We sell to line builders who assemble pumps, gearboxes and drive housings, and they keep asking for an automatic screw tightening module that holds the screw by vacuum. The screws are M6 x 12 socket heads, tightened to about 10 Nm, and they sit down pockets 18 mm wide and up to 100 mm deep. The module goes on a robot, a gantry or a fixed stand, nose down or level, so it can't go off and fetch its screws. They arrive by air from the customer's feeder, in a hose 15 mm outside and 10.5 mm inside. I want a screw every 4 seconds over two shifts, 900 rpm and 20 Nm peak at the spindle, and torque and angle recorded for every joint.

The carrier plate is fixed: four M6 on a 120 x 51 mm rectangle, with two 6 mm dowels 51 mm apart across its middle. Keep it under 9 kg, and within 920 mm long with the tool drawn back, 310 wide and 200 high, because modules stand side by side. The cell gives 6 bar air and 24 V, and has its own cabinet for valves and the tool controller. If the cell is stopped with the nose down, nothing may drop onto the part. Pieces that wear on the screw must come out with the module still on its mount.

We'd make about 150 a year. It's an upper-middle product: buyers pay for uptime and traceable joints, but they do compare prices. We're a normal special-machine shop with mills, lathes, grinding, sheet metal and an assembly bench. Local suppliers do castings, mouldings, printing, extrusions, springs, heat treatment, plating, painting and circuit boards.

## Design

**1. What the pocket and the joint demand**

An M6 socket head is 10 mm across and the pocket is 18 mm, so whatever carries the screw has 4 mm a side. It must reach 100 mm beyond anything wider. The worst thrust is the slide's full push arriving at the bit. The worst torque is the 20 Nm peak.

**2. A plain tube enters the pocket**

Jaws at the nose are the usual answer. A 10.3 mm bore with 2 mm walls and a 2.5 mm jaw on each side is already 19.3 mm, so they don't fit. A 16 mm tube does. Its nozzle takes 5 of the head's 6 mm in a 10.3 mm mouth. Even 0.2 bar of vacuum in the 8 mm bore behind the head gives 50.3 mm² x 0.02 MPa = 1.0 N, against 0.05 N of screw.

**3. Screws come in from the side, by shuttle**

A branch in the tube would open the vacuum to the feed hose, and the bit would have to draw back behind it for every screw. Instead the whole tube draws back behind a cross head. A shuttle carries the screw 47 mm from the inlet to the tool axis, and two sprung jaws pinch its shank.

- A 12 mm bore pick cylinder lifts the tube 10 mm, leaving 4.6 mm over the shuttle, then sets the mouth over the head.
- The shuttle returns and its jaws snap off the shank while the mouth steadies the head.
- The next screw can be blown in while the tool is tightening.

**4. One slide, two carriages**

The slide needs only two end positions, so an air cylinder beats a servo axis with its extra drive. Bore 25 at 6 bar gives 491 mm² x 0.6 = 295 N. It meets 36 N from the tube spring and 30 N from the bit spring. Drawing back with the nose down, it pulls (491 - 79) x 0.6 = 247 N against about 40 N of weight. With 4.1 kg moving at 0.4 m/s the end cushions take ½ x 4.1 x 0.4² = 0.33 J of their 0.8 J.

Behind the tool, the 205 mm cylinder would make the module at least 1,055 mm long. It goes 58 mm below the tool axis instead. Tool and tube ride on separate ball blocks on one 15 mm rail. The tube's carriage meets an adjustable stop after 130 mm, and the tool goes on for 30 mm against the tube spring.

**5. The slide's thrust stays off the screw**

The bit's coupling slides on the spindle against its own spring, 18 to 30 N. With the tube at its stop the bit is pushed back at most 24.5 mm of its 25 mm, so the spring alone presses the screw. If the bit jams, 295 N acts 106 mm above the mounting face: 31.3 Nm over 120 mm is 261 N, or 130 N for each of two M6.

**6. Drive and measurement**

| Item | Gives | Needed |
|---|---|---|
| Motor, 20:1 gear, 90 % | 9.2 Nm continuous, 22.5 Nm peak | 10 Nm briefly, 20 Nm peak |
| Speed | 18,000 / 20 = 900 rpm | 900 rpm |
| Gear and transducer | 25 Nm each | 20 Nm |
| Spindle, 9 mm clip groove | 16 x 20,000 / (π x 9³) = 140 MPa, without the groove's notch effect | hardened 42CrMo4; notch and fatigue strength still to be worked out |
| Bit, 5 mm key | 14 Nm | 10 Nm |

With a stack of 110 mm the motor would peak at 1.1 Nm and the spindle at 1.1 x 20 x 0.9 = 19.8 Nm, just short. The stack is therefore 125 mm long, for 1.1 x 125 / 110 = 1.25 Nm. Fewer turns in the winding keep the 18,000 rpm, at 7 A peak instead of 6.

The gear's ring floats and is held only by the torque transducer, so hardly any of its reaction leaks into the housing. A resolver on the motor gives the angle.

**7. Cable, hoses and boards**

The tool cable needs a rolling chain with a 59 mm bend radius, 137.5 mm high over its links. On top of the tool it would take the height to about 275 mm, so it stands beside the cover. A bay on that side holds ejector, filter and a fused junction board for seven sensors. The vacuum hose and the pick cylinder's hoses roll in loops from clips. A narrow board under the tool's hood amplifies the torque signal.

A pilot-operated check valve traps the air on the rod side, which holds the slide when the nose points down.

If a stop dumped the ejector's air as well, the vacuum would go and the screw could fall. So the ejector has an air union of its own. In the cabinet its hose branches off ahead of the dump valve, through a valve that stays open without power. We must supply this valve with the module and show its place in a connection plan; neither is in the model yet. The ejector then uses air for as long as the cell is stopped; a hand valve, also still to be added, must shut it off for service.

**8. Making 150 a year**

No piece repays a mould or a casting pattern at this number.

- Base, carriages, head bracket and head housing: milled 6061. The base has a shoulder for the rail, and each carriage one for its block. The head housing is nickel-plated, because the shuttle runs in it.
- Tool housings: turned 6061 with pilots. The front three are then milled to a crowned section that holds three tie bolts.
- Spindle, rotor shaft and coupling: 42CrMo4. The bit is S2, the jaws are O1, the nozzle hardened 420, the shuttle case-hardened 16MnCr5. Running faces are ground.
- Tube: chromed 304. Bushes: phosphor bronze.
- Covers: 1.5 mm 5052, laser-cut and folded. Chain brackets: 3 mm S355.
- Nose, hood, tail cover and cable clamps: printed PA12, which allows clips and hollows without tooling.
- Ridge: a sawn 6063 extrusion.
- Bought: rail, blocks, cylinders, motor, gear, transducer, resolver, bearings, chain, valves and sensors.

**9. Assembly and service**

1. Screw the rail to the base and run on the tube's carriage with its seat and spring.
2. Build the motor, then the tool from the spindle backward. Fit it and the pick cylinder to the tool carriage, and run that on.
3. Fit the push rod, then the slide cylinder on its mount.
4. Fit head bracket and stop, then bit and tube from the front.
5. Fit back plate, head housing with shuttle, and face plate.
6. Fit the service plate, hoses, nose and covers, then chain and cable.
7. Set the stop, cushions and thrust, calibrate torque on a test joint, and measure the twist with the bit held fast.

Four screws free the far cover and open the tube's locknut. Tube and nozzle unscrew as one piece and leave forward through the head. A hole in the same cover reaches the bit's set screw with the slide out. Two screws take off the feed inlet to clear a jam.

**10. Check against the brief**

| Target | Verdict |
|---|---|
| Pocket 18 x 100 mm | Met: 16 mm tube, 113 mm beyond the head |
| 10 Nm joint | Within the peak rating; heating over two shifts to be tested |
| 20 Nm peak | Met at the spindle: 1.25 x 20 x 0.9 = 22.5 Nm. The bit takes only 14 Nm, which is enough for the 10 Nm joint |
| 900 rpm | 18,000 / 20 = 900 rpm, with nothing in hand: the motor's maker must confirm 18,000 rpm under load, or the winding must change |
| Torque and angle | Torque to be calibrated; the controller corrects the angle for twist, see below. It must also record both for every joint, which isn't shown yet and has to be specified |
| 4 s a screw | Moves and 12 turns add up to 2.2 s at full speed, and to 3.3 s with the last two turns at 100 rpm; the 0.7 s left must cover valve delays, starting, braking and the cell's move to the next joint, to be tested |
| 920 x 310 x 200 mm | Met: 850 x 277 x 180 mm |
| 9 kg | Estimated 8.2 kg, perhaps 8.4 kg with cables and hoses; to be weighed |
| Carrier plate, feed hose | Met: four M6 on 120 x 51 mm, two 6 mm dowel holes 51 mm apart, 15 mm hose socket |
| 6 bar, 24 V | Enough for cylinders and sensors. The motor takes up to 230 V, 7 A peak, from the tool controller; we have to ask the buyer whether the cabinet can feed that |
| No drop, nose down | Met for a screw in the mouth while the cell has air, but only once the ejector's valve from section 7 is added: the ejector then runs on through a stop, and 1.0 N holds 0.05 N of screw. If the air supply itself fails, the screw can fall. That stays open: if the buyer counts loss of air as a stop, the mouth needs a sprung grip on the head. The slide's hold is to be tested |
| Wearing pieces out on the mount | Met: tube, nozzle and bit leave forward; the jaws come out once eight screws free the head from its back plate |
| Price | Not costed |

The weak spots are my own trade-offs:

- The long, slim bit and spindle twist by over 5° at 10 Nm. The controller subtracts that from the angle, in proportion to the torque.
- The rotor stores about ½ x 9.5 x 10⁻⁶ x 1,885² = 17 J at full speed. The controller therefore runs the last two turns at 100 rpm, where 0.2 J is left, and caps the torque below 14 Nm.
- I estimate fatigue margins of only 1.1 for the bit spring and 1.2 for the tube spring. Both belong on the spares list, and both need a life test before release; a spring that fails it must be redesigned for lower stress.
- The chain bends the 9 mm cable at 6.5 times its diameter, so we order only a cable that is rated for that in a chain.
- Mouth, jaws and bit suit this one screw. Another size means changing them.

design.py (build123d, millimetres) builds the pieces and their assembly, and ends with product, the parts list, where each made piece names the folder of its shop programs. Its other words: bodies: what moves as one, the first standing still; joins: how the copies of a body hold; joints: a tree, each at 0 in the pose drawn; after: joints that move first; stops: copies that meet at the end of a range; loops: pins that close a linkage; couples: gears, screws, belts and cables; followers: pushed along until they touch; springs: their two ends; cables: drawn only; order: each copy with the way it comes from, and how far; show: about six seconds of the product at work; stands: false if it is held, hung or bolted down; mounted: what a wall, door or bench holds; limp: a chain's hinge; in_place: wound, tied or threaded where it sits; yearly: how many are made in a year; spec: the ratings, loads, sizes and flows of such a product; drives: what moves each axis; tools: tool points with their payload; unit: two parts of one bought reducer or screw. Part 1 of 4:

FILE: design.py
"""Vacuum screw tightening module: a nutrunner on a pneumatic slide, a vacuum tube, and a cross shuttle that loads the screws."""
import math
from dataclasses import dataclass, field
from functools import cache

from build123d import *


# Stations are measured from the tool axis at the head's face: x to the rear, y toward the head's cylinder, z up.
AXIS_Z = 106
REAR, FRONT, FAR, NEAR, UP, DOWN = (1, 0, 0), (-1, 0, 0), (0, 1, 0), (0, -1, 0), (0, 0, 1), (0, 0, -1)
SIDES = (-1, 1)
PITCH = {2: 0.4, 2.5: 0.45, 3: 0.5, 4: 0.7, 5: 0.8, 6: 1, 8: 1.25}
LEAD_IN = 0.3
SLIP = 0.04  # off a shaft that slips or runs in its bore
RUN = 0.06  # off a shaft that runs in a pressed bush
PRESS = 0.05  # on a bush that is pressed
GRIP = 0.02  # off the reamer of a hole that holds a dowel
SPINDLE_FIT, JOURNAL_FIT = 0.01, 0.008  # on a shaft under a bearing's inner ring; ground to h6 on that size, it is a k seat

# Axes
SLIDE_STROKE, TUBE_STROKE, SHUTTLE_STROKE, JAW_SWING = 160, 30, 47, 3
SLIDE_BACK = 22  # the slide stands this far out, with the tube's mouth through the head; it draws back to load
PICK_STROKE = 10  # a cylinder of its own lifts the tube off the shuttle's way, and sets its mouth over the screw's head
BIT_STROKE = 25  # the bit gives way on a spring, so that the slide's thrust never reaches the screw
SLIDE_OUT = SLIDE_STROKE - SLIDE_BACK
TUBE_TRAVEL = SLIDE_OUT - TUBE_STROKE
GEAR_RATIO = 20

# Base and guide
BASE_X, BASE_L, BASE_T = 45, 415, 22
BASE_TOP = BASE_T - AXIS_Z
BASE_FRONT_W, BASE_REAR_W, BASE_STEP = 52, 64, 142
KEYWAY_AT, KEYWAY_W, KEYWAY_DEPTH = 86, 10, 4
CHANNEL_AT, CHANNEL_W, CHANNEL_DEPTH, SEAT_DEPTH = 33, 38, 8.5, 10
RAIL_X, RAIL_L, RAIL_W, RAIL_H, RAIL_PITCH, RAIL_END = 84, 320, 15, 12.5, 60, 10  # size 15 profile rail
RAIL_Z = BASE_TOP - SEAT_DEPTH
BLOCK_L, BLOCK_W, BLOCK_H, BLOCK_HOLES = 57, 34, 24, 26
BLOCK_TOP = RAIL_Z + BLOCK_H
DATUM_W, DATUM_H = 4, 4  # the shoulder by which a carriage lies against its block's reference side
FIXING_X, FIXING_SPAN = 310, (120, 51)  # the face that bolts to the robot or stand
HOLLOW_X, HOLLOW_Y, HOLLOW_DEPTH = ((80, 120), (142, 244), (256, 364), (376, 410)), (6, 20), 8  # pockets in the underside
STOP_X, STOP_T, STOP_W, STOP_TOP, STOP_Z, STOP_SCREW_Y = 69, 12, 46, -48, -56, 12

# Slide cylinder, with the bolt square and rod end of ISO 21287 size 25
CYLINDER_X, CYLINDER_L, CYLINDER_W, CYLINDER_Z, CYLINDER_CAP = 427, 205, 40, -58, 13
CYLINDER_BORE, CYLINDER_ROD, CYLINDER_HOLES = 25, 10, 26
MOUNT_T, MOUNT_FLOOR, MOUNT_SCREW_Y = 12, -26, 12
MOUNT_X = CYLINDER_X - MOUNT_T / 2
BAY_Y, TRUNK_Z, LEADS_Z, UNION_Z = -43, 15, -6, -24
PICK_UNION_Y, PICK_UNION_Z = (-37, -50.5), 33
REGULATOR_X, REGULATOR_Y, REGULATOR_Z, REGULATOR_L, REGULATOR_W = 509, -28.5, -61, 23, 16
ANGLE_T, ANGLE_TOE, ANGLE_SCREW_X = 1.5, 7, (6, 17)  # the regulator's bracket
T_SLOT_NECK, T_SLOT_W, T_SLOT_LIP, T_SLOT_DEPTH, SLOT_NUT_T = 5, 8, 1.5, 5.2, 3  # in the cylinder's underside
SWITCH_L = 20

TOOL_X, TOOL_BLOCK_X, VACUUM_X = 357, 318, 222
TOOL_FOOT_T, UPRIGHT_T, UPRIGHT_W, UPRIGHT_TOP = 12, 15, 44, 35
VACUUM_T, VACUUM_W, FOOT_T, FOOT_L = 16, 36, 7, 40
PICK_X, PICK_W, PICK_L, PICK_CAP, PICK_BORE, PICK_ROD, PICK_HOLES = TOOL_X - UPRIGHT_T, 25, 38, 9, 12, 6, 15.5  # compact cylinder, size 12
ROD_D, ROD_L, ROD_Y, ROD_Z, ROD_HOLE = 7.94, 78, -5, -38, 9  # 5/16 inch bright bar; it only pushes and pulls, and the rail alone guides the tube
ROD_X = VACUUM_X - VACUUM_T / 2 - 6
BUSH_D, BUSH_BORE, BUSH_L, BUSH_FLANGE_D, BUSH_FLANGE_T = 12, 8.1, 12, 15, 1.5
SEAL_D, SEAL_W = 16, 4  # lip seal 8 x 16 x 4
SPRING_OD, SPRING_WIRE, SPRING_COILS, SPRING_FREE, SPRING_SEAT = 14.5, 1.3, 21, 99, 13
SPRING_X = VACUUM_X + VACUUM_T / 2 - SPRING_SEAT
SPRING_L = ROD_X + ROD_L - SPRING_X
SEAT_X, SEAT_D, SEAT_SPIGOT, SEAT_PORT, SEAT_FLAT = 182, 28, 22, 21.5, 12.5
NOZZLE_X, NOZZLE_L, NOZZLE_TIP, NOZZLE_CONE, NOZZLE_HEAD = -5.5, 28, 12, 8, 10
MOUTH_D, MOUTH_DEPTH = 10.3, 5  # takes the head of ISO 4762 M6, plain or knurled
TUBE_X, TUBE_L, TUBE_D, TUBE_BORE, TUBE_SOCKET, TUBE_THREAD, TUBE_NUT_T = NOZZLE_X + NOZZLE_HEAD, 193.5, 16, 12, 12.5, 28, 8
TUBE_FLATS_AT, TUBE_FLATS, TUBE_FLATS_L = 156, 14, 8
BIT_X, BIT_L, BIT_D = 5, 269, 8
BIT_TIP, BIT_TIP_L, BIT_ROOT, BIT_POINT = 5, 7, 0.5, 4.4  # the key size of ISO 4762 M6, which takes up to 14 Nm
BIT_HEX, BIT_HEX_L, BIT_RUN_OUT = 6.35, 11.5, 2  # ISO 1173 C 6.3
BIT_GROOVE = (4, 56, 4, 1.5)  # from, to, width, depth: the vacuum passes under the nozzle's bore
COUPLING_X, COUPLING_L, COUPLING_D, COUPLING_SOCKET = BIT_X + BIT_L - BIT_HEX_L - 1, 65.5, 18, 13
COLLAR_AT, COLLAR_D, COLLAR_T = 47.5, 22, 2.5
DRIVE_PIN_D, DRIVE_PIN_AT, DRIVE_PIN_PLAY = 5, 6, 0.1
BIT_SPRING_OD, BIT_SPRING_WIRE, BIT_SPRING_COILS, BIT_SPRING_L, BIT_SPRING_FREE = 21.4, 1.3, 7.5, 43.5, 81
BIT_SPRING_X = COUPLING_X + COLLAR_AT + COLLAR_T

# Head
HEAD_NEAR, HEAD_FAR, HEAD_H = -24, 103, 36
HEAD_X, HEAD_T, FACE_T, BACK_T, LAND_T = 2, 20, 2.5, 4, 2
BACK_X = HEAD_X + HEAD_T
WAY_H, WAY_NEAR, WAY_FAR, WAY_STEP, WINDOW_H, WINDOW_NEAR, PASSAGE_D = 23, -21, 92, 5, 22, 16, 26
WAY_CORNER, SHUTTLE_CORNER = 3.5, 4  # the shuttle's nose clears the slideway's corners, and stops flat on the end wall
HEAD_SCREW_Y, HEAD_END_SCREW_Y, HEAD_SCREW_Z = (-12, 28, 88), 98, 14.5
HEAD_DOWELS = ((18, -HEAD_SCREW_Z), (70, HEAD_SCREW_Z))
DOWEL_SLOT_W, DOWEL_SLOT_L, DOWEL_DEPTH = 3.06, 4, 4.5  # the first dowel places the housing; the second stands in a slot, and only clocks it
LAND_RELIEF, BACK_SCREW_Y = 0.2, 79  # the back plate clears the lands, and is screwed to its bed alone
HEAD_CYLINDER_X, HEAD_CYLINDER_W, HEAD_CYLINDER_L, HEAD_CYLINDER_CAP = 12, 23, 78, 10
HEAD_BORE, HEAD_ROD, HEAD_TIES = 16, 6, ((-5.5, -8.5), (5.5, 8.5))
SHUTTLE_PLAY, SHUTTLE_FAR, SHUTTLE_WALL = 0.1, 43, 1.2
SCREW_HEAD_H, SHANK_SLOT, HEAD_SLOT = 6, 6.6, 16  # for ISO 4762 M6 x 12, with the nozzle over its head
JAW_T, JAW_PIVOT, JAW_STOP_Y, JAW_SPRING_Y, JAW_TOP = 5, (15, 4.9), 9.5, 23.5, 8.35
JAW_NEST, JAW_FUNNEL = 5.6, 9.3  # the shank opens the jaws, and their spring pinches it
JAW_PIN_D, JAW_PIN_L, JAW_PIN_THREAD = 3.48, 5.15, 3.5  # shoulder screw DIN 923 M2.5 x 5
JAW_X = BACK_X - 0.2 - SCREW_HEAD_H - JAW_T
JAW_FLOOR = JAW_X - 0.05
JAW_SPRING_OD, JAW_SPRING_WIRE, JAW_SPRING_COILS, JAW_SPRING_L, JAW_SPRING_FREE = 3, 0.3, 8, 9, 12.5
EYE_X, EYE_Y, EYE_W, EYE_L, EYE_LENS, EYE_SCREWS = 5.2, 45, 5, 40, 3.2, (17, 33)  # a light sensor under the head sees the tip of a seated screw
INLET_L, INLET_D, INLET_BORE, INLET_FLANGE_D, INLET_FLANGE_T, INLET_PILOT, INLET_SCREW_R = 49, 18, 10.3, 31, 9, 14, 12.2
FEED_HOSE, FEED_SOCKET = 15, 24  # feed hose 15 x 10.5 screws into the inlet
HOLDER_X, HOLDER_T, HOLDER_W, HOLDER_FOOT = BACK_X + BACK_T, 11, 36, -26
HOLDER_SCREW_R, HOLDER_SET_ANGLE, HOLDER_BOLT_Y, GUIDE_D, GUIDE_BORE, GUIDE_FLANGE_D = 14.5, 22.5, 9, 20, 16.5, 24
NOTCH_W, NOTCH_L, NOTCH_R, NOTCH_STEP = 4, 4, 17, 45
BRACKET_KNEE, TENON_X, TENON_T, TENON_W, TENON_DEPTH, TENON_SCREW_Z = -45, 54, 12, 26, 18, -95
TENON_PLAY = 0.12  # off the tenon, so that the bracket's shoulder always seats

# Cover
SEAM_X, COVER_L, PANEL_AHEAD, NOSE_L = 117, 334, 59, 78
COVER_NEAR, COVER_FAR, COVER_TOP, COVER_BOTTOM, COVER_T = -60, 28, 41, -64, 1.5
COVER_SEAM_Y, SEAM_GAP, REAR_CHAMFER, SKIRT = -26, 0.6, 15, 16
SLOT_X, SLOT_L, SLOT_W = 219, 215, 6
NOSE_BROW, NOSE_CHIN, NOSE_BOTTOM, NOSE_RAKE, NOSE_TAPER, NOSE_WALL, NOSE_HOLE = 10, -52, -76, 8, 4, 3, 26
NOSE_LIP = 1.5  # the brow keeps this thickness round its notch
NOSE_SCREW, POST_SCREW, REAR_SCREW = (91, 22), (282, STOP_Z), (MOUNT_X, -40)
FAR_SCREW_Z, NOSE_LEADS_X, NOSE_LEADS_Z, NOSE_CLIP_X, NOSE_CLIP_Y = (-33, -58), 49, -38, 105, -22
NAMEPLATE_AT, NAMEPLATE_SIZE = (109, -2.5), (38, 16, 0.5)

# Cable chain
CHAIN_X, CHAIN_Y, CHAIN_LOW, CHAIN_HIGH = 348, -80, -58, 59.5
LINKS, LINK_PITCH, LINK_H, LINK_W, LINK_PIN, LINK_BEND = 17, 24, 20, 22, 7, 36
CHAIN_END_L, CHAIN_END_FLOOR, CHAIN_SCREWS = 32, 5.5, (15, 26)
BRACKET_T, BRACKET_REACH, LEG_X, LEG_L, LEG_SCREW_Z = 3, -97, 381, 31, (28, -24)
WEB_X, WEB_L, WEB_Y, WEB_SCREW_X, SIDE_SCREW_Z = 385, 31, -62.3, (392, 409), -96
CLAMP_X, CLAMP_L, CLAMP_W, CLAMP_H, CLAMP_SCREWS, CLAMP_GAP = 405, 22, 32, 12, 20, 0.2
CABLE_D, SLEEVE_D, UPPER_SLEEVE, LOWER_SLEEVE = 9, 12, (395, 479), (381, 454)

PLATE_X, PLATE_L, PLATE_T, PLATE_TOP, PLATE_SCREW_X = 255, 125, 4, 34, (290, 350)
PLATE_Y, POST_L = -BASE_REAR_W / 2 - PLATE_T, 22
VACUUM_Z, FILTER_X, EJECTOR_X, FILTER_L, EJECTOR_L = -40, 288, 340, 40, 36
HOSE_CLIP_X, HOSE_CLIP_D, PICK_CLIP_X, PICK_CLIP_D, P_CLIP_TAB, ARM_W = 165, 6, 262, 8, 6, 14  # the hoses' loops roll from these clips
JUNCTION_AT, JUNCTION_SIZE, JUNCTION_HOLES, JUNCTION_LIFT, BOARD_T = (326, 8), (92, 44), (84, 36), 5, 1.6

# Nutrunner
TOOL_D, SHOULDER_Z, CROWN_W = 42, 13, 24
KEEL_Z, KEEL_W = -24, 6  # round the lower tie bolt
SENSOR_X, GEAR_X, MOTOR_X, CAP_X, TOOL_END = 490, 521, 575, 752, 827
GEAR_PILOT, MOTOR_PILOT, SPIGOT_L = 35, 33, 10
TIE_R, TIE_ANGLES, TIE_L, SCOOP_D, SCOOP_L = 20.5, (48, 132, 270), 90, 6, 12  # three bolts tie the crowned housings together
CLOCK_ANGLES, MOTOR_SCREW_ANGLES, CAP_SCREW_ANGLES, BARREL_SCREW_SUNK = (30, 150), (90, 210, 330), (45, 135, 225, 315), 0.5
TOOL_PILOT, TOOL_SCREW_R, BEARING_X = 28, 17.5, TOOL_X + 2
SPINDLE_X, SPINDLE_L, SPINDLE_D, SPINDLE_HEX, SPINDLE_HEX_L = COUPLING_X + COUPLING_SOCKET + BIT_STROKE + 0.5, 232, 12, 10, 12
HEX_PLAY = 0.1  # off the spindle's hexagon, which floats in the gear's carrier
TRANSDUCER_X, TRANSDUCER_D, RING_X, RING_L, RING_D = 467, 34, 517, 49, 32
STATOR_D, ROTOR_D, ROTOR_SHAFT_D, ROTOR_SHAFT_X, ROTOR_SHAFT_END = 36, 18.6, 10, 554, 768
RESOLVER_X, RESOLVER_L, RESOLVER_D = 753, 16, 20
RIDGE_W, RIDGE_TOP, RIDGE_R, RIDGE_WALL, RIDGE_LAP = 20, 30, 6.5, 1.3, 4
HOOD_END, HOOD_SCREW_X, HOOD_SCREW_Y, LAMP_X, TAIL_SCREW_X, TAIL_L = 609, 525, 4.5, 537, 785, 49
TOOL_BOARD_X, TOOL_BOARD_SIZE, TOOL_BOARD_SCREWS = 568, (66, 16), (549, 570)
CONNECTOR_X, CONNECTOR_SEAT, CONNECTOR_PIVOT, CONNECTOR_TILT, CONNECTOR_L = 815, 15, 23, 13, 68


# ---------------------------------------------------------------- features
def outline(corners, plane=Plane.XY):
    """A polygon; a third number on a corner is its radius, or its chamfer if negative."""
    with BuildSketch(plane) as sketch:
        Polygon(*[c[:2] for c in corners], align=None)
        for u, v, size in (c for c in corners if len(c) == 3 and c[2]):
            corner = sketch.vertices().sort_by_distance((u, v, 0))[0]
            fillet(corner, size) if size > 0 else chamfer(corner, -size)
    return sketch.sketch


def rectangle(u0, u1, v0, v1, corner=0):
    return [(u0, v0, corner), (u1, v0, corner), (u1, v1, corner), (u0, v1, corner)]


def square(side, corner=0):
    return rectangle(-side / 2, side / 2, -side / 2, side / 2, corner)


def hexagon(flats):
    r = flats / math.sqrt(3)
    return [(r * math.cos(math.radians(a)), r * math.sin(math.radians(a))) for a in range(0, 360, 60)]


def diagonals(radius):
    return [(a * radius / math.sqrt(2), b * radius / math.sqrt(2)) for a in SIDES for b in SIDES]


def polar(radius, angle):
    return radius * math.cos(math.radians(angle)), radius * math.sin(math.radians(angle))


def arch(width, foot, plane=Plane.YZ):
    """A half circle about the origin, on straight sides."""
    with BuildSketch(plane) as sketch:
        Circle(width / 2)
        Rectangle(width, -foot, align=(Align.CENTER, Align.MAX))
    return sketch.sketch


def along_x(corners, x0, x1, mode=Mode.ADD):
    extrude(outline(corners, Plane.YZ.offset(x0)), x1 - x0, dir=REAR, mode=mode)


def along_y(corners, y0, y1, mode=Mode.ADD):
    extrude(outline(corners, Plane.XZ.offset(-y0)), y1 - y0, dir=FAR, mode=mode)


def along_z(corners, z0, z1, mode=Mode.ADD):
    extrude(outline(corners, Plane.XY.offset(z0)), z1 - z0, dir=UP, mode=mode)


def boss(d, start, way, length, mode=Mode.ADD):
    with Locations(Plane(start, z_dir=way)):
        Cylinder(d / 2, length, align=(Align.CENTER, Align.CENTER, Align.MIN), mode=mode)


@dataclass
class Holes:
    """Like holes: their mouths, the way in, and the size; a thread is drawn at its major diameter."""
    name: str
    at: list
    way: tuple
    d: float
    depth: float
    kind: str = "drill"  # drill, flat, tap or ream
    through: bool = False
    counterbore: tuple = (0, 0)
    countersink: float = 0
    pitch: float = 0

    def __post_init__(self):
        if self.kind == "tap":
            self.pitch = self.pitch or PITCH[self.d]
        if self.kind == "ream":
            self.countersink = round(self.d + 2 * LEAD_IN, 1)

    @property
    def core(self):
        """The drill that goes before the tap or reamer."""
        return round((self.d - {"tap": self.pitch, "ream": 0.2 if self.d < 10 else 0.3}.get(self.kind, 0)) * 20) / 20

    @property
    def drilled(self):
        return self.depth + (0 if self.through else {"tap": 2 * self.pitch, "ream": 0.6}.get(self.kind, 0))

    def seats(self, place, sunk=0.0):
        """Where a fastener's head bears."""
        way = Vector(self.way)
        return [place * Plane(Vector(p) + way * (self.counterbore[1] + sunk), z_dir=-way).location for p in self.at]


def drill(*groups):
    for holes in groups:
        for mouth in holes.at:
            boss(holes.d, mouth, holes.way, holes.depth, Mode.SUBTRACT)
            if holes.drilled > holes.depth:
                boss(holes.core, mouth, holes.way, holes.drilled, Mode.SUBTRACT)
            if holes.counterbore[0]:
                boss(holes.counterbore[0], mouth, holes.way, holes.counterbore[1], Mode.SUBTRACT)
            if holes.countersink:
                with Locations(Plane(mouth, z_dir=holes.way)):
                    Cone(holes.countersink / 2, 0, holes.countersink / 2, align=(Align.CENTER, Align.CENTER, Align.MIN), mode=Mode.SUBTRACT)


@dataclass
class Turned:
    """A round piece along x: outside and inside as (x, diameter, corner), grooves as (from, to, diameter), threads as (from, to, diameter, pitch)."""
    outside: list
    inside: list = field(default_factory=list)
    grooves: list = field(default_factory=list)
    recesses: list = field(default_factory=list)
    male: list = field(default_factory=list)
    female: list = field(default_factory=list)

    @property
    def length(self):
        return self.outside[-1][0] - self.outside[0][0]

    def section(self):
        inside = self.inside or [(self.outside[0][0], 0), (self.outside[-1][0], 0)]
        return outline([(x, d / 2, *corner) for x, d, *corner in self.outside + inside[::-1]])

    @property
    def threads(self):
        return [{"male": male, "d": d, "pitch": pitch, "from": [a, 0, 0], "to": [b, 0, 0]} for male, group in ((True, self.male), (False, self.female)) for a, b, d, pitch in group]


def turn(shape):
    revolve(shape.section(), Axis.X)
    for x0, x1, d in shape.grooves:
        revolve(outline(rectangle(x0, x1, d / 2, d)), Axis.X, mode=Mode.SUBTRACT)
    for x0, x1, d in shape.recesses:
        boss(d, (x0, 0, 0), REAR, x1 - x0, Mode.SUBTRACT)


def folded(path, t):
    """The section of a sheet along its mid line, bent at an inner radius of one thickness."""
    points = [Vector(*p) for p in path]
    normals = [Vector(-(b - a).Y, (b - a).X).normalized() for a, b in zip(points, points[1:])]
    faces = []
    for side in SIDES:
        face = []
        for point, before, after in zip(points, normals[:1] + normals, normals + normals[-1:]):
            corner = point + (before + after) / (1 + before.dot(after)) * side * t / 2
            bend = before.cross(after).Z * side
            face.append((corner.X, corner.Y, 0 if abs(bend) < 1e-9 else t if bend > 0 else 2 * t))
        faces.append(face)
    return faces[0] + faces[1][::-1]


def at(x=0.0, y=0.0, z=0.0):
    return Pos(x, y, z + AXIS_Z)


def facing(point, way):
    return at() * Plane(point, z_dir=way).location


# ---------------------------------------------------------------- base and frame
BASE_AT = at(BASE_X, 0, BASE_TOP)
BASE_HALF = [(0, BASE_FRONT_W / 2, -2.5), (BASE_STEP, BASE_FRONT_W / 2, 4.2), (BASE_STEP, BASE_REAR_W / 2, 1.5), (BASE_L, BASE_REAR_W / 2, -2.5)]
BASE_OUTLINE = BASE_HALF + [(x, -y, corner) for x, y, corner in BASE_HALF[::-1]]
CHANNEL = rectangle(CHANNEL_AT, BASE_L + 20, -CHANNEL_W / 2, CHANNEL_W / 2, 6.5)
RAIL_SEAT = rectangle(CHANNEL_AT + 1, RAIL_X - BASE_X + RAIL_L + 6, -RAIL_W / 2 - 2, RAIL_W / 2, 4.5)  # its far wall is the rail's shoulder
MORTISE = rectangle(TENON_X - BASE_X - TENON_T / 2, TENON_X - BASE_X + TENON_T / 2, -TENON_W / 2, TENON_W / 2, 3.5)
HOLLOWS = [rectangle(x0 - BASE_X, x1 - BASE_X, *sorted(s * y for y in HOLLOW_Y), 5.5) for x0, x1 in HOLLOW_X for s in SIDES]
RAIL_HOLES = [RAIL_END + k * RAIL_PITCH for k in range(RAIL_L // RAIL_PITCH + 1)]
BASE_HOLES = {
    "tenon near": Holes("tenon screw", [(TENON_X - BASE_X, -BASE_FRONT_W / 2, TENON_SCREW_Z - BASE_TOP)], FAR, 5.5, 14, through=True, counterbore=(10, 5.5)),
    "tenon far": Holes("tenon screw", [(TENON_X - BASE_X, BASE_FRONT_W / 2, TENON_SCREW_Z - BASE_TOP)], NEAR, 5.5, 14, through=True, counterbore=(10, 5.5)),
    "rail": Holes("rail screws", [(RAIL_X - BASE_X + x, 0, -SEAT_DEPTH) for x in RAIL_HOLES], DOWN, 4, BASE_T - SEAT_DEPTH, "tap", True),
    "stop": Holes("stop block screws", [(STOP_X - BASE_X, s * STOP_SCREW_Y, -BASE_T) for s in SIDES], UP, 5.5, BASE_T, through=True, counterbore=(10, 6)),
    "mount": Holes("mount screws", [(MOUNT_X - BASE_X, s * MOUNT_SCREW_Y, -BASE_T) for s in SIDES], UP, 5.5, BASE_T - CHANNEL_DEPTH, through=True, counterbore=(10, 6)),
    "mount dowel": Holes("mount dowel", [(MOUNT_X - BASE_X, 0, -BASE_T)], UP, 5 - GRIP, BASE_T - CHANNEL_DEPTH, "ream", True),
    "fixing": Holes("fixing screws", [(FIXING_X - BASE_X + a * FIXING_SPAN[0] / 2, b * FIXING_SPAN[1] / 2, -BASE_T) for a in SIDES for b in SIDES], UP, 6, 13, "tap"),
    "fixing dowels": Holes("fixing dowels", [(FIXING_X - BASE_X, s * FIXING_SPAN[1] / 2, -BASE_T) for s in SIDES], UP, 6, 10, "ream"),
    "side": Holes("plate and bracket screws", [(x - BASE_X, -BASE_REAR_W / 2, SIDE_SCREW_Z - BASE_TOP) for x in PLATE_SCREW_X + WEB_SCREW_X], FAR, 4, 10, "tap"),
}


def make_base():
    with BuildPart() as base:
        along_z(BASE_OUTLINE, -BASE_T, 0)
        along_z(CHANNEL, -CHANNEL_DEPTH, 0, Mode.SUBTRACT)
        along_z(RAIL_SEAT, -SEAT_DEPTH, 0, Mode.SUBTRACT)
        along_z(MORTISE, -TENON_DEPTH - 0.5, 0, Mode.SUBTRACT)
        along_y(rectangle(KEYWAY_AT - KEYWAY_W / 2, KEYWAY_AT + KEYWAY_W / 2, -BASE_T, KEYWAY_DEPTH - BASE_T), -BASE_REAR_W, BASE_REAR_W, Mode.SUBTRACT)
        for hollow in HOLLOWS:
            along_z(hollow, -BASE_T, HOLLOW_DEPTH - BASE_T, Mode.SUBTRACT)
        drill(*BASE_HOLES.values())
    return base.part


STOP_OUTLINE = [(-STOP_W / 2, BASE_TOP), (STOP_W / 2, BASE_TOP), (STOP_W / 2, STOP_TOP, -2), (-STOP_W / 2, STOP_TOP, -2)]
STOP_HOLES = {
    "stop": Holes("stop screw", [(STOP_T / 2, 0, STOP_Z)], FRONT, 8, STOP_T, "tap", True),
    "base": Holes("base screws", [(0, s * STOP_SCREW_Y, BASE_TOP) for s in SIDES], UP, 5, 11, "tap"),
    **{f"cover {s}": Holes("cover screw", [(0, s * STOP_W / 2, STOP_Z)], (0, -s, 0), 4, 10, "tap") for s in SIDES},
}


def make_stop_block():
    with BuildPart() as block:
        along_x(STOP_OUTLINE, -STOP_T / 2, STOP_T / 2)
        drill(*STOP_HOLES.values())
    return block.part


INSIDE_NEAR, INSIDE_FAR, INSIDE_TOP = COVER_NEAR + COVER_T, COVER_FAR - COVER_T, COVER_TOP - COVER_T
CHANNEL_Z, TONGUE = BASE_TOP - CHANNEL_DEPTH, CHANNEL_W / 2 - 0.1
MOUNT_OUTLINE = [(-TONGUE, CHANNEL_Z, -0.5), (TONGUE, CHANNEL_Z, -0.5), (TONGUE, BASE_TOP + 5, 4.5), (INSIDE_FAR, BASE_TOP + 5, 1), (INSIDE_FAR, MOUNT_FLOOR, 1),
                 (COVER_SEAM_Y - 2, MOUNT_FLOOR, 8), (COVER_SEAM_Y - 2, INSIDE_TOP - 0.3, 1), (INSIDE_NEAR, INSIDE_TOP - 0.3, 3), (INSIDE_NEAR, COVER_BOTTOM + 2, 3),
                 (INSIDE_NEAR + 17, BASE_TOP + 5, 3), (-TONGUE, BASE_TOP + 5, 4.5)]
MOUNT_BORE = 22
CYLINDER_BOLTS = [(a * CYLINDER_HOLES / 2, b * CYLINDER_HOLES / 2) for a in SIDES for b in SIDES]
MOUNT_HOLES = {
    "rod": Holes("rod passage and cylinder pilot", [(-MOUNT_T / 2, 0, CYLINDER_Z)], REAR, MOUNT_BORE, MOUNT_T, "ream", True),
    "cylinder": Holes("cylinder screws", [(-MOUNT_T / 2, y, CYLINDER_Z + z) for y, z in CYLINDER_BOLTS], REAR, 5.5, MOUNT_T, through=True, counterbore=(10, 5.5)),
    "trunk": Holes("trunk connector", [(-MOUNT_T / 2, BAY_Y, TRUNK_Z)], REAR, 16, MOUNT_T, "tap", True, pitch=1.5),
    "union": Holes("air union", [(-MOUNT_T / 2, BAY_Y, UNION_Z)], REAR, 12, MOUNT_T, "tap", True, pitch=1),
    "pick": Holes("pick unions", [(-MOUNT_T / 2, y, PICK_UNION_Z) for y in PICK_UNION_Y], REAR, 8, MOUNT_T, "tap", True, pitch=0.75),
    "leads": Holes("switch leads", [(-MOUNT_T / 2, BAY_Y, LEADS_Z)], REAR, 12, MOUNT_T, through=True),
    "base": Holes("base screws", [(0, s * MOUNT_SCREW_Y, CHANNEL_Z) for s in SIDES], UP, 5, 10.5, "tap"),
    "dowel": Holes("dowel", [(0, 0, CHANNEL_Z)], UP, 5, 6.5, "ream"),
    "near": Holes("near cover screw", [(0, INSIDE_NEAR, REAR_SCREW[1])], FAR, 4, 10, "tap"),
    "far": Holes("far cover screws", [(0, INSIDE_FAR, z) for z in FAR_SCREW_Z], NEAR, 4, 8, "tap"),
}


def make_cylinder_mount():  # it is also the bay's rear wall
    with BuildPart() as mount:
        along_x(MOUNT_OUTLINE, -MOUNT_T / 2, MOUNT_T / 2)
        drill(*MOUNT_HOLES.values())
    return mount.part


CYLINDER_FLOOR = CYLINDER_Z - CYLINDER_W / 2
ANGLE_PATH = [(REGULATOR_Y + ANGLE_T / 2, REGULATOR_Z + 10), (REGULATOR_Y + ANGLE_T / 2, CYLINDER_FLOOR - ANGLE_T / 2), (ANGLE_TOE, CYLINDER_FLOOR - ANGLE_T / 2)]
REGULATOR_BOLTS = [(x, -6.5) for x in ANGLE_SCREW_X]
ANGLE_HOLES = {
    "regulator": Holes("regulator screws", [(x, REGULATOR_Y + ANGLE_T, REGULATOR_Z + z) for x, z in REGULATOR_BOLTS], NEAR, 3.4, ANGLE_T),
    "foot": Holes("slot nut screws", [(x, 0, CYLINDER_FLOOR - ANGLE_T) for x in ANGLE_SCREW_X], UP, 3.4, ANGLE_T),
}


def make_regulator_bracket():
    with BuildPart() as bracket:
        along_x(folded(ANGLE_PATH, ANGLE_T), 0, REGULATOR_L)
        drill(*ANGLE_HOLES.values())
    return bracket.part


# ---------------------------------------------------------------- carriages
TOOL_FOOT_TOP, DATUM_Z = BLOCK_TOP + TOOL_FOOT_T, BLOCK_TOP - DATUM_H
BLOCK_BOLTS = [(a * BLOCK_HOLES / 2, b * BLOCK_HOLES / 2) for a in SIDES for b in SIDES]
FOOT_END = TOOL_BLOCK_X - TOOL_X - FOOT_L / 2
PICK_BOLTS = [(s * PICK_HOLES / 2, s * PICK_HOLES / 2) for s in SIDES]
CARRIAGE_OUTLINE = [(FOOT_END, DATUM_Z), (0, DATUM_Z), (0, UPRIGHT_TOP, -1), (-UPRIGHT_T, UPRIGHT_TOP, -1), (-UPRIGHT_T, TOOL_FOOT_TOP, 6.5), (FOOT_END, TOOL_FOOT_TOP, -1)]
CARRIAGE_HOLES = {
    "pilot": Holes("tool pilot", [(0, 0, 0)], FRONT, TOOL_PILOT, UPRIGHT_T, "ream", True),
    "tool": Holes("tool screws", [(0, y, z) for y, z in diagonals(TOOL_SCREW_R)], FRONT, 4.5, UPRIGHT_T, through=True),
    "dowel": Holes("tool dowel", [(0, 0, TOOL_SCREW_R)], FRONT, 4, 6.5, "ream"),
    "pick": Holes("pick cylinder screws", [(0, ROD_Y + y, ROD_Z + z) for y, z in PICK_BOLTS], FRONT, 3, UPRIGHT_T, "tap", True),
    "joint": Holes("floating joint", [(0, 0, CYLINDER_Z)], FRONT, 8, 11, "tap"),
    "block": Holes("block screws", [(TOOL_BLOCK_X - TOOL_X + x, y, BLOCK_TOP) for x, y in BLOCK_BOLTS], UP, 4.5, TOOL_FOOT_T, through=True),
    "leg": Holes("chain bracket screws", [(-UPRIGHT_T / 2, -UPRIGHT_W / 2, z) for z in LEG_SCREW_Z], FAR, 4, 10, "tap"),
}


def block_bed(x0, x1):
    """The underside of a carriage, open but for its shoulder."""
    return rectangle(x0 - 10, x1 + 10, -BLOCK_W, BLOCK_W / 2, 6.5)


def make_tool_carriage():
    with BuildPart() as carriage:
        along_y(CARRIAGE_OUTLINE, -UPRIGHT_W / 2, UPRIGHT_W / 2)
        along_z(block_bed(FOOT_END, 0), DATUM_Z, BLOCK_TOP, Mode.SUBTRACT)
        drill(*CARRIAGE_HOLES.values())
    return carriage.part


VACUUM_FOOT = rectangle(-VACUUM_W / 2, BLOCK_W / 2 + DATUM_W, DATUM_Z, BLOCK_TOP + FOOT_T)
VACUUM_HOLES = {
    "seat": Holes("vacuum seat", [(-VACUUM_T / 2, 0, 0)], REAR, SEAT_SPIGOT, VACUUM_T, "ream", True),
    "rod": Holes("push rod and spring seat", [(VACUUM_T / 2, ROD_Y, ROD_Z)], FRONT, ROD_HOLE, VACUUM_T, through=True, counterbore=(SPRING_OD + 0.5, SPRING_SEAT)),
    "block": Holes("block screws", [(x, y, BLOCK_TOP) for x, y in BLOCK_BOLTS], UP, 4.5, FOOT_T, through=True),
    "lock": Holes("set screw", [(0, 0, VACUUM_W / 2)], DOWN, 5, 8, "tap", True),
}


def vacuum_upright(plane=Plane.YZ):
    with BuildSketch(plane) as upright:
        Circle(VACUUM_W / 2)
        add(outline(VACUUM_FOOT[:3] + [(VACUUM_W / 2, BLOCK_TOP + 3 * FOOT_T, 20), (VACUUM_W / 2, 0), (-VACUUM_W / 2, 0)]))
    return upright.sketch


def make_vacuum_carriage():
    with BuildPart() as carriage:
        extrude(vacuum_upright(), VACUUM_T / 2, both=True)
        along_x(VACUUM_FOOT, -FOOT_L / 2, FOOT_L / 2)
        along_z(block_bed(-FOOT_L / 2, FOOT_L / 2), DATUM_Z, BLOCK_TOP, Mode.SUBTRACT)
        drill(*VACUUM_HOLES.values())
    return carriage.part


ROD_FLATS, ROD_THREAD = (6, 3.5), 9
ROD = Turned([(0, ROD_D, -0.5), (ROD_L, ROD_D, -0.3)], [(0, 0), (ROD_L - ROD_THREAD - 2, 0), (ROD_L - ROD_THREAD - 2, 4.2), (ROD_L - ROD_THREAD, 4.2), (ROD_L - ROD_THREAD, 5), (ROD_L, 5)],
             [(5.25, 6, 6)], female=[(ROD_L - ROD_THREAD, ROD_L, 5, 0.8)])
BUSH = Turned([(0, BUSH_D + PRESS, -0.4), (BUSH_L, BUSH_D + PRESS), (BUSH_L, BUSH_FLANGE_D), (BUSH_L + BUSH_FLANGE_T, BUSH_FLANGE_D, -0.3)],
              [(0, BUSH_BORE, -LEAD_IN), (BUSH_L + BUSH_FLANGE_T, BUSH_BORE, -LEAD_IN)])


def make_push_rod():
    with BuildPart() as rod:
        turn(ROD)
        for s in SIDES:
            along_x(rectangle(-ROD_D, ROD_D, s * ROD_FLATS[0] / 2, s * ROD_D), 0, ROD_FLATS[1], Mode.SUBTRACT)
    return rod.part


def make_flanged_bush():
    with BuildPart() as bush:
        turn(BUSH)
    return bush.part


def make_coil(outer, wire, length):
    with BuildPart() as coil:
        boss(outer, (0, 0, 0), UP, length)
        boss(outer - 2 * wire, (0, 0, 0), UP, length, Mode.SUBTRACT)
    return coil.part


def make_tube_spring():
    return make_coil(SPRING_OD, SPRING_WIRE, SPRING_L)


# ---------------------------------------------------------------- vacuum tube and bit
SEAT_BODY = VACUUM_X - VACUUM_T / 2 - SEAT_X
SEAT_L, SEAT_THREAD = SEAT_BODY + VACUUM_T, 18.5
SEAL_FLOOR = SEAT_L - SEAL_W - BUSH_FLANGE_T  # the seal lies behind the bush, and is levered out from the rear face
SEAT = Turned([(0, SEAT_D, -0.5), (SEAT_BODY, SEAT_D, -0.5), (SEAT_BODY, SEAT_SPIGOT - SLIP), (SEAT_L, SEAT_SPIGOT - SLIP, -0.5)],
              [(0, TUBE_D), (SEAT_THREAD, TUBE_D), (SEAT_THREAD, TUBE_D - 1), (26, TUBE_D - 1), (26, BUSH_D), (SEAL_FLOOR, BUSH_D, -LEAD_IN), (SEAL_FLOOR, SEAL_D), (SEAT_L, SEAL_D, -LEAD_IN)],
              female=[(0, SEAT_THREAD, TUBE_D, 1)])
SEAT_HOLES = {"port": Holes("vacuum port", [(SEAT_PORT, -SEAT_FLAT, 0)], FAR, 5, 7.5, "tap", True)}
SOCKET_L = NOZZLE_L - NOZZLE_HEAD + 1
TUBE = Turned([(0, TUBE_D - SLIP, -0.3), (TUBE_L - TUBE_THREAD, TUBE_D - SLIP), (TUBE_L - TUBE_THREAD, TUBE_D), (TUBE_L, TUBE_D, -0.7)],
              [(0, TUBE_SOCKET, -0.6), (SOCKET_L, TUBE_SOCKET), (SOCKET_L, TUBE_BORE), (TUBE_L, TUBE_BORE)], male=[(TUBE_L - TUBE_THREAD, TUBE_L, TUBE_D, 1)])
TUBE_NUT = Turned([(0, 24, -0.8), (TUBE_NUT_T, 24, -0.8)], [(0, TUBE_D), (TUBE_NUT_T, TUBE_D)], female=[(0, TUBE_NUT_T, TUBE_D, 1)])
NOZZLE = Turned([(0, NOZZLE_TIP), (NOZZLE_CONE, TUBE_D - 0.2), (NOZZLE_HEAD, TUBE_D - 0.2), (NOZZLE_HEAD, TUBE_SOCKET - SLIP, 0.5), (NOZZLE_L, TUBE_SOCKET - SLIP, -0.4)],
                [(0, MOUTH_D, -LEAD_IN), (MOUTH_DEPTH, MOUTH_D), (MOUTH_DEPTH, BIT_D), (NOZZLE_L, BIT_D, -LEAD_IN)])
BIT = Turned([(0, BIT_D - RUN, (BIT_POINT - BIT_D + RUN) / 2), (BIT_L, BIT_D - RUN, -1.2)])
COUPLING = Turned([(0, COUPLING_D, -1), (COLLAR_AT, COUPLING_D), (COLLAR_AT, COLLAR_D, -0.5), (COLLAR_AT + COLLAR_T, COLLAR_D, -0.3), (COLLAR_AT + COLLAR_T, COUPLING_D), (COUPLING_L, COUPLING_D, -1)],
                  [(0, 6.3, -1), (COUPLING_SOCKET, 6.3), (COUPLING_SOCKET, SPINDLE_D), (COUPLING_L, SPINDLE_D, -0.5)])
COUPLING_HOLES = {"bit": Holes("bit set screw", [(COUPLING_SOCKET / 2, 0, COUPLING_D / 2)], DOWN, 4, 6.5, "tap", True)}
SPRING_SEAT_X = COUPLING_X + COUPLING_L + BIT_STROKE
SPRING_STEP, SPRING_SEAT_L, SPRING_FLANGE_T = BIT_SPRING_X + BIT_SPRING_L - SPRING_SEAT_X, BEARING_X - SPRING_SEAT_X, 1.5
SPRING_SEAT_RING = Turned([(0, COUPLING_D, -0.3), (SPRING_STEP, COUPLING_D), (SPRING_STEP, COLLAR_D, -0.3), (SPRING_STEP + SPRING_FLANGE_T, COLLAR_D, -0.3), (SPRING_STEP + SPRING_FLANGE_T, 14.5), (SPRING_SEAT_L, 14.5)],
                          [(0, SPINDLE_D), (SPRING_SEAT_L, SPINDLE_D, -LEAD_IN)])


def make_vacuum_seat():
    with BuildPart() as seat:
        turn(SEAT)
        along_y(rectangle(SEAT_PORT - 6, SEAT_PORT + 6, -SEAT_D, SEAT_D), -SEAT_D, -SEAT_FLAT, Mode.SUBTRACT)
        drill(*SEAT_HOLES.values())
    return seat.part


def make_vacuum_tube():
    with BuildPart() as tube:
        turn(TUBE)
        for s in SIDES:
            along_z(rectangle(TUBE_FLATS_AT - TUBE_FLATS_L / 2, TUBE_FLATS_AT + TUBE_FLATS_L / 2, -TUBE_D, TUBE_D), *sorted((s * TUBE_FLATS / 2, s * TUBE_D)), Mode.SUBTRACT)
    return tube.part


def make_tube_nut():  # knurled; it locks the tube at the bit's depth
    with BuildPart() as nut:
        turn(TUBE_NUT)
    return nut.part


def make_nozzle():  # it seats the screw's head and guides the bit; with its tube it is one wear part
    with BuildPart() as nozzle:
        turn(NOZZLE)
    return nozzle.part


def make_bit():
    start, end, width, depth = BIT_GROOVE
    flat = BIT_HEX / 2 - SLIP
    with BuildPart() as bit:
        boss(BIT_D - RUN, (BIT_TIP_L, 0, 0), REAR, BIT_L - BIT_TIP_L)
        along_x(hexagon(BIT_TIP - SLIP), 0, BIT_TIP_L)
        fillet(bit.edges().filter_by(GeomType.LINE).filter_by_position(Axis.X, BIT_TIP_L - SLIP, BIT_TIP_L + SLIP), BIT_ROOT)
        for angle in range(0, 360, 60):
            extrude(outline(rectangle(BIT_L - BIT_HEX_L - BIT_RUN_OUT, BIT_L + BIT_D, flat, flat + BIT_D, BIT_RUN_OUT), Plane.XZ.rotated((angle, 0, 0))), BIT_D, both=True, mode=Mode.SUBTRACT)
        revolve(BIT.section(), Axis.X, mode=Mode.INTERSECT)
        for s in SIDES:
            along_z(rectangle(start, end, -width / 2, width / 2, width / 2 - 0.01), *sorted((s * (BIT_D / 2 - depth), s * BIT_D)), Mode.SUBTRACT)
    return bit.part


def drive_slot():
    """The way of the spindle's pin, which ends the coupling's forward travel."""
    length = BIT_STROKE + DRIVE_PIN_D + 0.5
    with BuildSketch() as slot:
        with Locations((SPINDLE_X - COUPLING_X + DRIVE_PIN_AT + (DRIVE_PIN_D - length) / 2, 0)):
            SlotOverall(length, DRIVE_PIN_D + DRIVE_PIN_PLAY)
    return slot.sketch


def make_bit_coupling():  # it slides on the spindle
    with BuildPart() as coupling:
        turn(COUPLING)
        along_x(hexagon(BIT_HEX), 0, COUPLING_SOCKET, Mode.SUBTRACT)
        extrude(drive_slot(), COUPLING_D, both=True, mode=Mode.SUBTRACT)
        drill(*COUPLING_HOLES.values())
    return coupling.part


def make_bit_spring():
    return make_coil(BIT_SPRING_OD, BIT_SPRING_WIRE, BIT_SPRING_L)


def make_spring_seat():  # it takes the bit's thrust to the bearing's inner ring, and ends the coupling's travel
    with BuildPart() as seat:
        turn(SPRING_SEAT_RING)
    return seat.part


# ---------------------------------------------------------------- head
TOE, HEEL = BASE_X - HOLDER_X, TENON_X - HOLDER_X + TENON_T / 2 + 1
BRACKET_OUTLINE = [(0, HOLDER_FOOT), (0, BRACKET_KNEE), (TOE, BASE_TOP), (HEEL, BASE_TOP), (HEEL, BASE_TOP + 5), (TOE + HOLDER_T - 2.5, BASE_TOP + 5, 4.5), (HOLDER_T, BRACKET_KNEE, 6), (HOLDER_T, HOLDER_FOOT)]
TENON = rectangle(TENON_X - HOLDER_X - (TENON_T - TENON_PLAY) / 2, TENON_X - HOLDER_X + (TENON_T - TENON_PLAY) / 2, (TENON_PLAY - TENON_W) / 2, (TENON_W - TENON_PLAY) / 2, 4)
BOLT_SEAT = HOLDER_FOOT - 23
BRACKET_HOLES = {
    "holder": Holes("holder screws", [(HOLDER_T / 2, s * HOLDER_BOLT_Y, BASE_TOP) for s in SIDES], UP, 4.5, HOLDER_FOOT - BASE_TOP, through=True, counterbore=(8, BOLT_SEAT - BASE_TOP)),
    "dowel": Holes("dowel", [(HOLDER_T / 2, 0, HOLDER_FOOT)], DOWN, 4 - GRIP, 6.5, "ream"),
    "tenon": Holes("tenon screws", [(TENON_X - HOLDER_X, TENON_W / 2, TENON_SCREW_Z)], NEAR, 5, TENON_W, "tap", True),
}


def make_head_bracket():
    with BuildPart() as bracket:
        along_y(BRACKET_OUTLINE, -HOLDER_W / 2, HOLDER_W / 2)
        along_z(TENON, BASE_TOP - TENON_DEPTH, BASE_TOP)
        drill(*BRACKET_HOLES.values())
    return bracket.part


SET_WAY = (0, math.sin(math.radians(HOLDER_SET_ANGLE)), -math.cos(math.radians(HOLDER_SET_ANGLE)))
HOLDER_BOLTS = [(a * HOLDER_SCREW_R * math.cos(math.radians(NOTCH_STEP / 2)), b * HOLDER_SCREW_R * math.sin(math.radians(NOTCH_STEP / 2))) for a in SIDES for b in SIDES]
NOTCH_ANGLES = range(0, 181, NOTCH_STEP)
HOLDER_HOLES = {
    "bush": Holes("guide bush", [(0, 0, 0)], REAR, GUIDE_D, HOLDER_T, "ream", True),
    "plate": Holes("back plate screws", [(0, y, z) for y, z in HOLDER_BOLTS], REAR, 3, HOLDER_T, "tap", True),
    "bracket": Holes("bracket screws", [(HOLDER_T / 2, s * HOLDER_BOLT_Y, HOLDER_FOOT) for s in SIDES], UP, 4, 9, "tap"),
    "dowel": Holes("dowel", [(HOLDER_T / 2, 0, HOLDER_FOOT)], UP, 4, 6.5, "ream"),
    "lock": Holes("set screw", [(HOLDER_T / 2, -SET_WAY[1] * HOLDER_W / 2, -SET_WAY[2] * HOLDER_W / 2)], SET_WAY, 4, 10, "tap", True),
}
GUIDE_L = BACK_T + HOLDER_T - 0.3
GUIDE = Turned([(0, GUIDE_D - SLIP, -0.4), (GUIDE_L, GUIDE_D - SLIP), (GUIDE_L, GUIDE_FLANGE_D), (GUIDE_L + BUSH_FLANGE_T, GUIDE_FLANGE_D, -0.3)], [(0, GUIDE_BORE), (GUIDE_L + BUSH_FLANGE_T, GUIDE_BORE, -0.6)])


def make_head_holder():
    with BuildPart() as holder:
        extrude(arch(HOLDER_W, HOLDER_FOOT), HOLDER_T)
        with BuildSketch(Plane.YZ.offset(HOLDER_T)):
            with PolarLocations(NOTCH_R + NOTCH_W, len(NOTCH_ANGLES), 0, NOTCH_ANGLES[-1], endpoint=True):
                SlotCenterToCenter(2 * NOTCH_W, NOTCH_W)
        extrude(amount=-NOTCH_L, mode=Mode.SUBTRACT)
        drill(*HOLDER_HOLES.values())
    return holder.part


def make_guide_bush():  # it centres the back plate and backs the tube against a knock; the rail alone guides the tube
    with BuildPart() as bush:
        turn(GUIDE)
    return bush.part


HEAD_OUTLINE = rectangle(HEAD_NEAR, HEAD_FAR, -HEAD_H / 2, HEAD_H / 2, 0.5)
HEAD_BOLTS = [(y, s * HEAD_SCREW_Z) for y in HEAD_SCREW_Y for s in SIDES]
HEAD_END_BOLTS = [(HEAD_END_SCREW_Y, s * HEAD_SCREW_Z) for s in SIDES]
BACK_BOLTS = [(BACK_SCREW_Y, s * HEAD_SCREW_Z) for s in SIDES]
INLET_BOLTS = [s * INLET_SCREW_R for s in SIDES]

BACK_HOLES = {
    "bush": Holes("guide bush", [(0, 0, 0)], REAR, GUIDE_D, BACK_T, "ream", True),
    "inlet": Holes("inlet pilot", [(0, SHUTTLE_STROKE, 0)], REAR, INLET_PILOT, BACK_T, "ream", True),
    "holder": Holes("holder screws", [(0, y, z) for y, z in HOLDER_BOLTS], REAR, 3.4, BACK_T, through=True, countersink=7),
    "housing": Holes("housing screws", [(0, y, z) for y, z in HEAD_BOLTS], REAR, 2.5, BACK_T, "tap", True),
    "end": Holes("end screws", [(0, y, z) for y, z in BACK_BOLTS], REAR, 2.7, BACK_T, through=True),
    "flange": Holes("inlet screws", [(0, SHUTTLE_STROKE + y, 0) for y in INLET_BOLTS], REAR, 3, BACK_T, "tap", True),
    "dowels": Holes("dowels", [(0, y, z) for y, z in HEAD_DOWELS], REAR, 3 - GRIP, BACK_T, "ream", True),
}
FACE_HOLES = {"screws": Holes("face screws", [(0, y, z) for y, z in HEAD_BOLTS + HEAD_END_BOLTS], REAR, 2.7, FACE_T, through=True, countersink=5.6)}
HOUSING_HOLES = {
    "screws": Holes("face screws", [(HEAD_T, y, z) for y, z in HEAD_BOLTS], FRONT, 2.7, HEAD_T, through=True),
    "front": Holes("front end screws", [(0, y, z) for y, z in HEAD_END_BOLTS], REAR, 2.5, 7, "tap"),
    "back": Holes("rear end screws", [(HEAD_T, y, z) for y, z in BACK_BOLTS], FRONT, 2.5, 7.5, "tap"),
    "dowel": Holes("dowel", [(HEAD_T, *HEAD_DOWELS[0])], FRONT, 3, DOWEL_DEPTH, "ream"),
    "rod": Holes("rod passage and cylinder pilot", [(HEAD_CYLINDER_X - HEAD_X, HEAD_FAR, 0)], NEAR, 10, HEAD_FAR - WAY_FAR, "ream", True),
    "ties": Holes("cylinder screws", [(HEAD_CYLINDER_X - HEAD_X + x, HEAD_FAR, z) for x, z in HEAD_TIES], NEAR, 3, 7, "tap"),
    "light": Holes("sensor's window", [(EYE_X - HEAD_X, EYE_Y + EYE_LENS, -HEAD_H / 2)], UP, 3, 7.2, through=True),
    "sensor": Holes("sensor screws", [(EYE_X - HEAD_X, EYE_Y + y, -HEAD_H / 2) for y in EYE_SCREWS], UP, 2, 4, "tap"),
}
BACK_BED = rectangle(WAY_NEAR, WAY_FAR, -HEAD_H / 2 - 8, HEAD_H / 2 + 8, 5.5)  # the back plate lies between two lands at the housing's ends
BACK_REBATES = [rectangle(y0, y1, -HEAD_H / 2 - 8, HEAD_H / 2 + 8, 4.5) for y0, y1 in ((HEAD_NEAR - 8, WAY_NEAR + 0.2), (WAY_FAR - 0.2, HEAD_FAR + 2))]
SLIDEWAY = rectangle(WAY_NEAR, WAY_FAR, -WAY_H / 2, WAY_H / 2, WAY_CORNER)


def head_window(height, near, plane=Plane.YZ):
    """The way from the inlet to the tool passage."""
    with BuildSketch(plane) as window:
        add(outline([(near, -height / 2, WAY_CORNER), (SHUTTLE_STROKE, -height / 2), (SHUTTLE_STROKE, height / 2), (near, height / 2, WAY_CORNER)]))
        with Locations((SHUTTLE_STROKE, 0)):
            Circle(height / 2)
        Circle(PASSAGE_D / 2)
    return window.sketch


def dowel_slot(plane=Plane.YZ):
    """The second dowel's slot, which points at the first."""
    (y0, z0), (y1, z1) = HEAD_DOWELS
    with BuildSketch(plane) as slot:
        with Locations((y1, z1)):
            SlotOverall(DOWEL_SLOT_L, DOWEL_SLOT_W, rotation=math.degrees(math.atan2(z1 - z0, y1 - y0)))
    return slot.sketch


def make_back_plate():
    with BuildPart() as plate:
        along_x(HEAD_OUTLINE, 0, BACK_T)
        for rebate in BACK_REBATES:
            along_x(rebate, 0, LAND_T + LAND_RELIEF, Mode.SUBTRACT)
        drill(*BACK_HOLES.values())
    return plate.part


def make_face_plate():
    with BuildPart() as plate:
        along_x(HEAD_OUTLINE, 0, FACE_T)
        extrude(head_window(WINDOW_H, WINDOW_NEAR), FACE_T, mode=Mode.SUBTRACT)
        drill(*FACE_HOLES.values())
    return plate.part


def make_head_housing():
    with BuildPart() as housing:
        along_x(HEAD_OUTLINE, 0, HEAD_T + LAND_T)
        along_x(BACK_BED, HEAD_T, HEAD_T + LAND_T, Mode.SUBTRACT)
        extrude(head_window(WAY_H, WAY_NEAR), HEAD_T, mode=Mode.SUBTRACT)
        along_x(SLIDEWAY, WAY_STEP, HEAD_T, Mode.SUBTRACT)
        extrude(dowel_slot(Plane.YZ.offset(HEAD_T)), -DOWEL_DEPTH, mode=Mode.SUBTRACT)
        drill(*HOUSING_HOLES.values())
    return housing.part


SHUTTLE_FRONT, SHUTTLE_STEP, SHUTTLE_BACK = HEAD_X + SHUTTLE_PLAY, HEAD_X + WAY_STEP + 2 * SHUTTLE_PLAY, BACK_X - SHUTTLE_PLAY
SHUTTLE_HALF = WAY_H / 2 - SHUTTLE_PLAY
SHUTTLE_OUTLINE = [(WAY_NEAR, -SHUTTLE_HALF, SHUTTLE_CORNER), (SHUTTLE_FAR, -SHUTTLE_HALF, -2), (SHUTTLE_FAR, SHUTTLE_HALF, -2), (WAY_NEAR, SHUTTLE_HALF, SHUTTLE_CORNER)]
SHUTTLE_SHIELD, SHUTTLE_ROOT = -1, 0.5
SHUTTLE_RELIEF = rectangle(SHUTTLE_SHIELD, SHUTTLE_FAR + 6, -SHUTTLE_HALF - 6, SHUTTLE_HALF + 6, 5.5)
SHANK_WAY = rectangle(WAY_NEAR - 10, SHANK_SLOT / 2, -SHANK_SLOT / 2, SHANK_SLOT / 2, 3.2)
HEAD_WAY = rectangle(WAY_NEAR - 10, 0, -HEAD_SLOT / 2, HEAD_SLOT / 2, 3.2)
JAW_WALL, HEAD_FLOOR = JAW_TOP + 1.05, JAW_X + JAW_T - 0.3
JAW_POCKET = rectangle(-8, 29, -JAW_WALL, JAW_WALL, 2.5)
SHUTTLE_HOLES = {
    "pins": Holes("jaw pivots and stop", [(JAW_FLOOR, JAW_PIVOT[0], -s * JAW_PIVOT[1]) for s in SIDES] + [(JAW_FLOOR, JAW_STOP_Y, 0)], FRONT, 2.5, JAW_FLOOR - SHUTTLE_STEP, "tap", True),
    "rod": Holes("piston rod", [(HEAD_CYLINDER_X, SHUTTLE_FAR, 0)], NEAR, 5, 9.5, "tap"),
}
JAW_CORNERS = [(-6, 4), (-2.8, 2.4), (0, 2.4), (0, JAW_PIN_D / 2), (18, JAW_PIN_D / 2), (20, 2.5), (27, 2.5, 0.5), (27, JAW_TOP, 1.5), (-6, JAW_TOP, -1)]
INLET_CHAMFER = 1  # it cams a head that stands proud back into the nest
INLET = Turned([(0.2 - BACK_T, INLET_PILOT - SLIP, -0.3), (0, INLET_PILOT - SLIP), (0, INLET_FLANGE_D, -0.3), (INLET_FLANGE_T, INLET_FLANGE_D, -1), (INLET_FLANGE_T, INLET_D), (INLET_L, INLET_D, -0.4)],
               [(0.2 - BACK_T, INLET_BORE, -INLET_CHAMFER), (INLET_L - FEED_SOCKET, INLET_BORE, -0.5), (INLET_L - FEED_SOCKET, FEED_HOSE), (INLET_L, FEED_HOSE)],
               recesses=[(INLET_L - FEED_SOCKET, INLET_L - FEED_SOCKET + 2.5, FEED_HOSE + 0.2)], female=[(INLET_L - FEED_SOCKET + 2.5, INLET_L, FEED_HOSE, 1)])
INLET_HOLES = {"screws": Holes("flange screws", [(INLET_FLANGE_T, y, 0) for y in INLET_BOLTS], FRONT, 3.4, INLET_FLANGE_T, through=True)}


def rounded_pocket(corners, floor, mouth):
    """The room of a pocket along x, rounded at its floor against cracks in the quench."""
    with BuildPart() as room:
        along_x(corners, *sorted((floor, mouth)))
        fillet(room.edges().filter_by_position(Axis.X, floor - SLIP, floor + SLIP), SHUTTLE_ROOT)
    return room.part


def make_shuttle():  # the screw leaves its nest sideways
    pockets = [rounded_pocket(SHUTTLE_RELIEF, SHUTTLE_STEP, 0), rounded_pocket(SHANK_WAY, SHUTTLE_FRONT + SHUTTLE_WALL, BACK_X),
               rounded_pocket(HEAD_WAY, HEAD_FLOOR, BACK_X), rounded_pocket(JAW_POCKET, JAW_FLOOR, BACK_X)]
    with BuildPart() as shuttle:
        along_x(SHUTTLE_OUTLINE, SHUTTLE_FRONT, SHUTTLE_BACK)
        add(pockets, mode=Mode.SUBTRACT)
        drill(*SHUTTLE_HOLES.values())
    return shuttle.part


def jaw_outline(side):
    """Of the upper jaw (1) or the lower (-1)."""
    with BuildSketch(Plane.YZ) as jaw:
        add(outline([(y, side * z, *corner) for y, z, *corner in JAW_CORNERS][::side]))
        Circle(JAW_NEST / 2, mode=Mode.SUBTRACT)
    return jaw.sketch


def jaw_holes(side):
    return {
        "pivot": Holes("pivot", [(JAW_T / 2, JAW_PIVOT[0], side * JAW_PIVOT[1])], FRONT, 3.6, JAW_T, "ream", True),
        "nest": Holes("screw's nest and funnel", [(JAW_T / 2, 0, 0)], FRONT, JAW_NEST, JAW_T, through=True, countersink=JAW_FUNNEL),
        "spring": Holes("spring seat", [(0, JAW_SPRING_Y, side * 2.5)], (0, 0, side), JAW_SPRING_OD + 0.3, JAW_SPRING_L / 2 - 2.5),
    }


def make_jaw():
    with BuildPart() as jaw:
        extrude(jaw_outline(1), JAW_T / 2, both=True)
        drill(*jaw_holes(1).values())
        with Locations((0, JAW_SPRING_Y, JAW_SPRING_L / 2)):
            Cone(jaw_holes(1)["spring"].d / 2, 0, 1, align=(Align.CENTER, Align.CENTER, Align.MIN), mode=Mode.SUBTRACT)
    return jaw.part


def make_lower_jaw():
    upper = make_jaw()
    with BuildPart() as jaw:
        add(upper)
        mirror(about=Plane.XY, mode=Mode.REPLACE)
    return jaw.part


def make_jaw_spring():
    return make_coil(JAW_SPRING_OD, JAW_SPRING_WIRE, JAW_SPRING_L)


def make_feed_inlet():  # two screws take it off, and open the nest to clear a jam
    with BuildPart() as inlet:
        turn(INLET)
        drill(*INLET_HOLES.values())
    return inlet.part
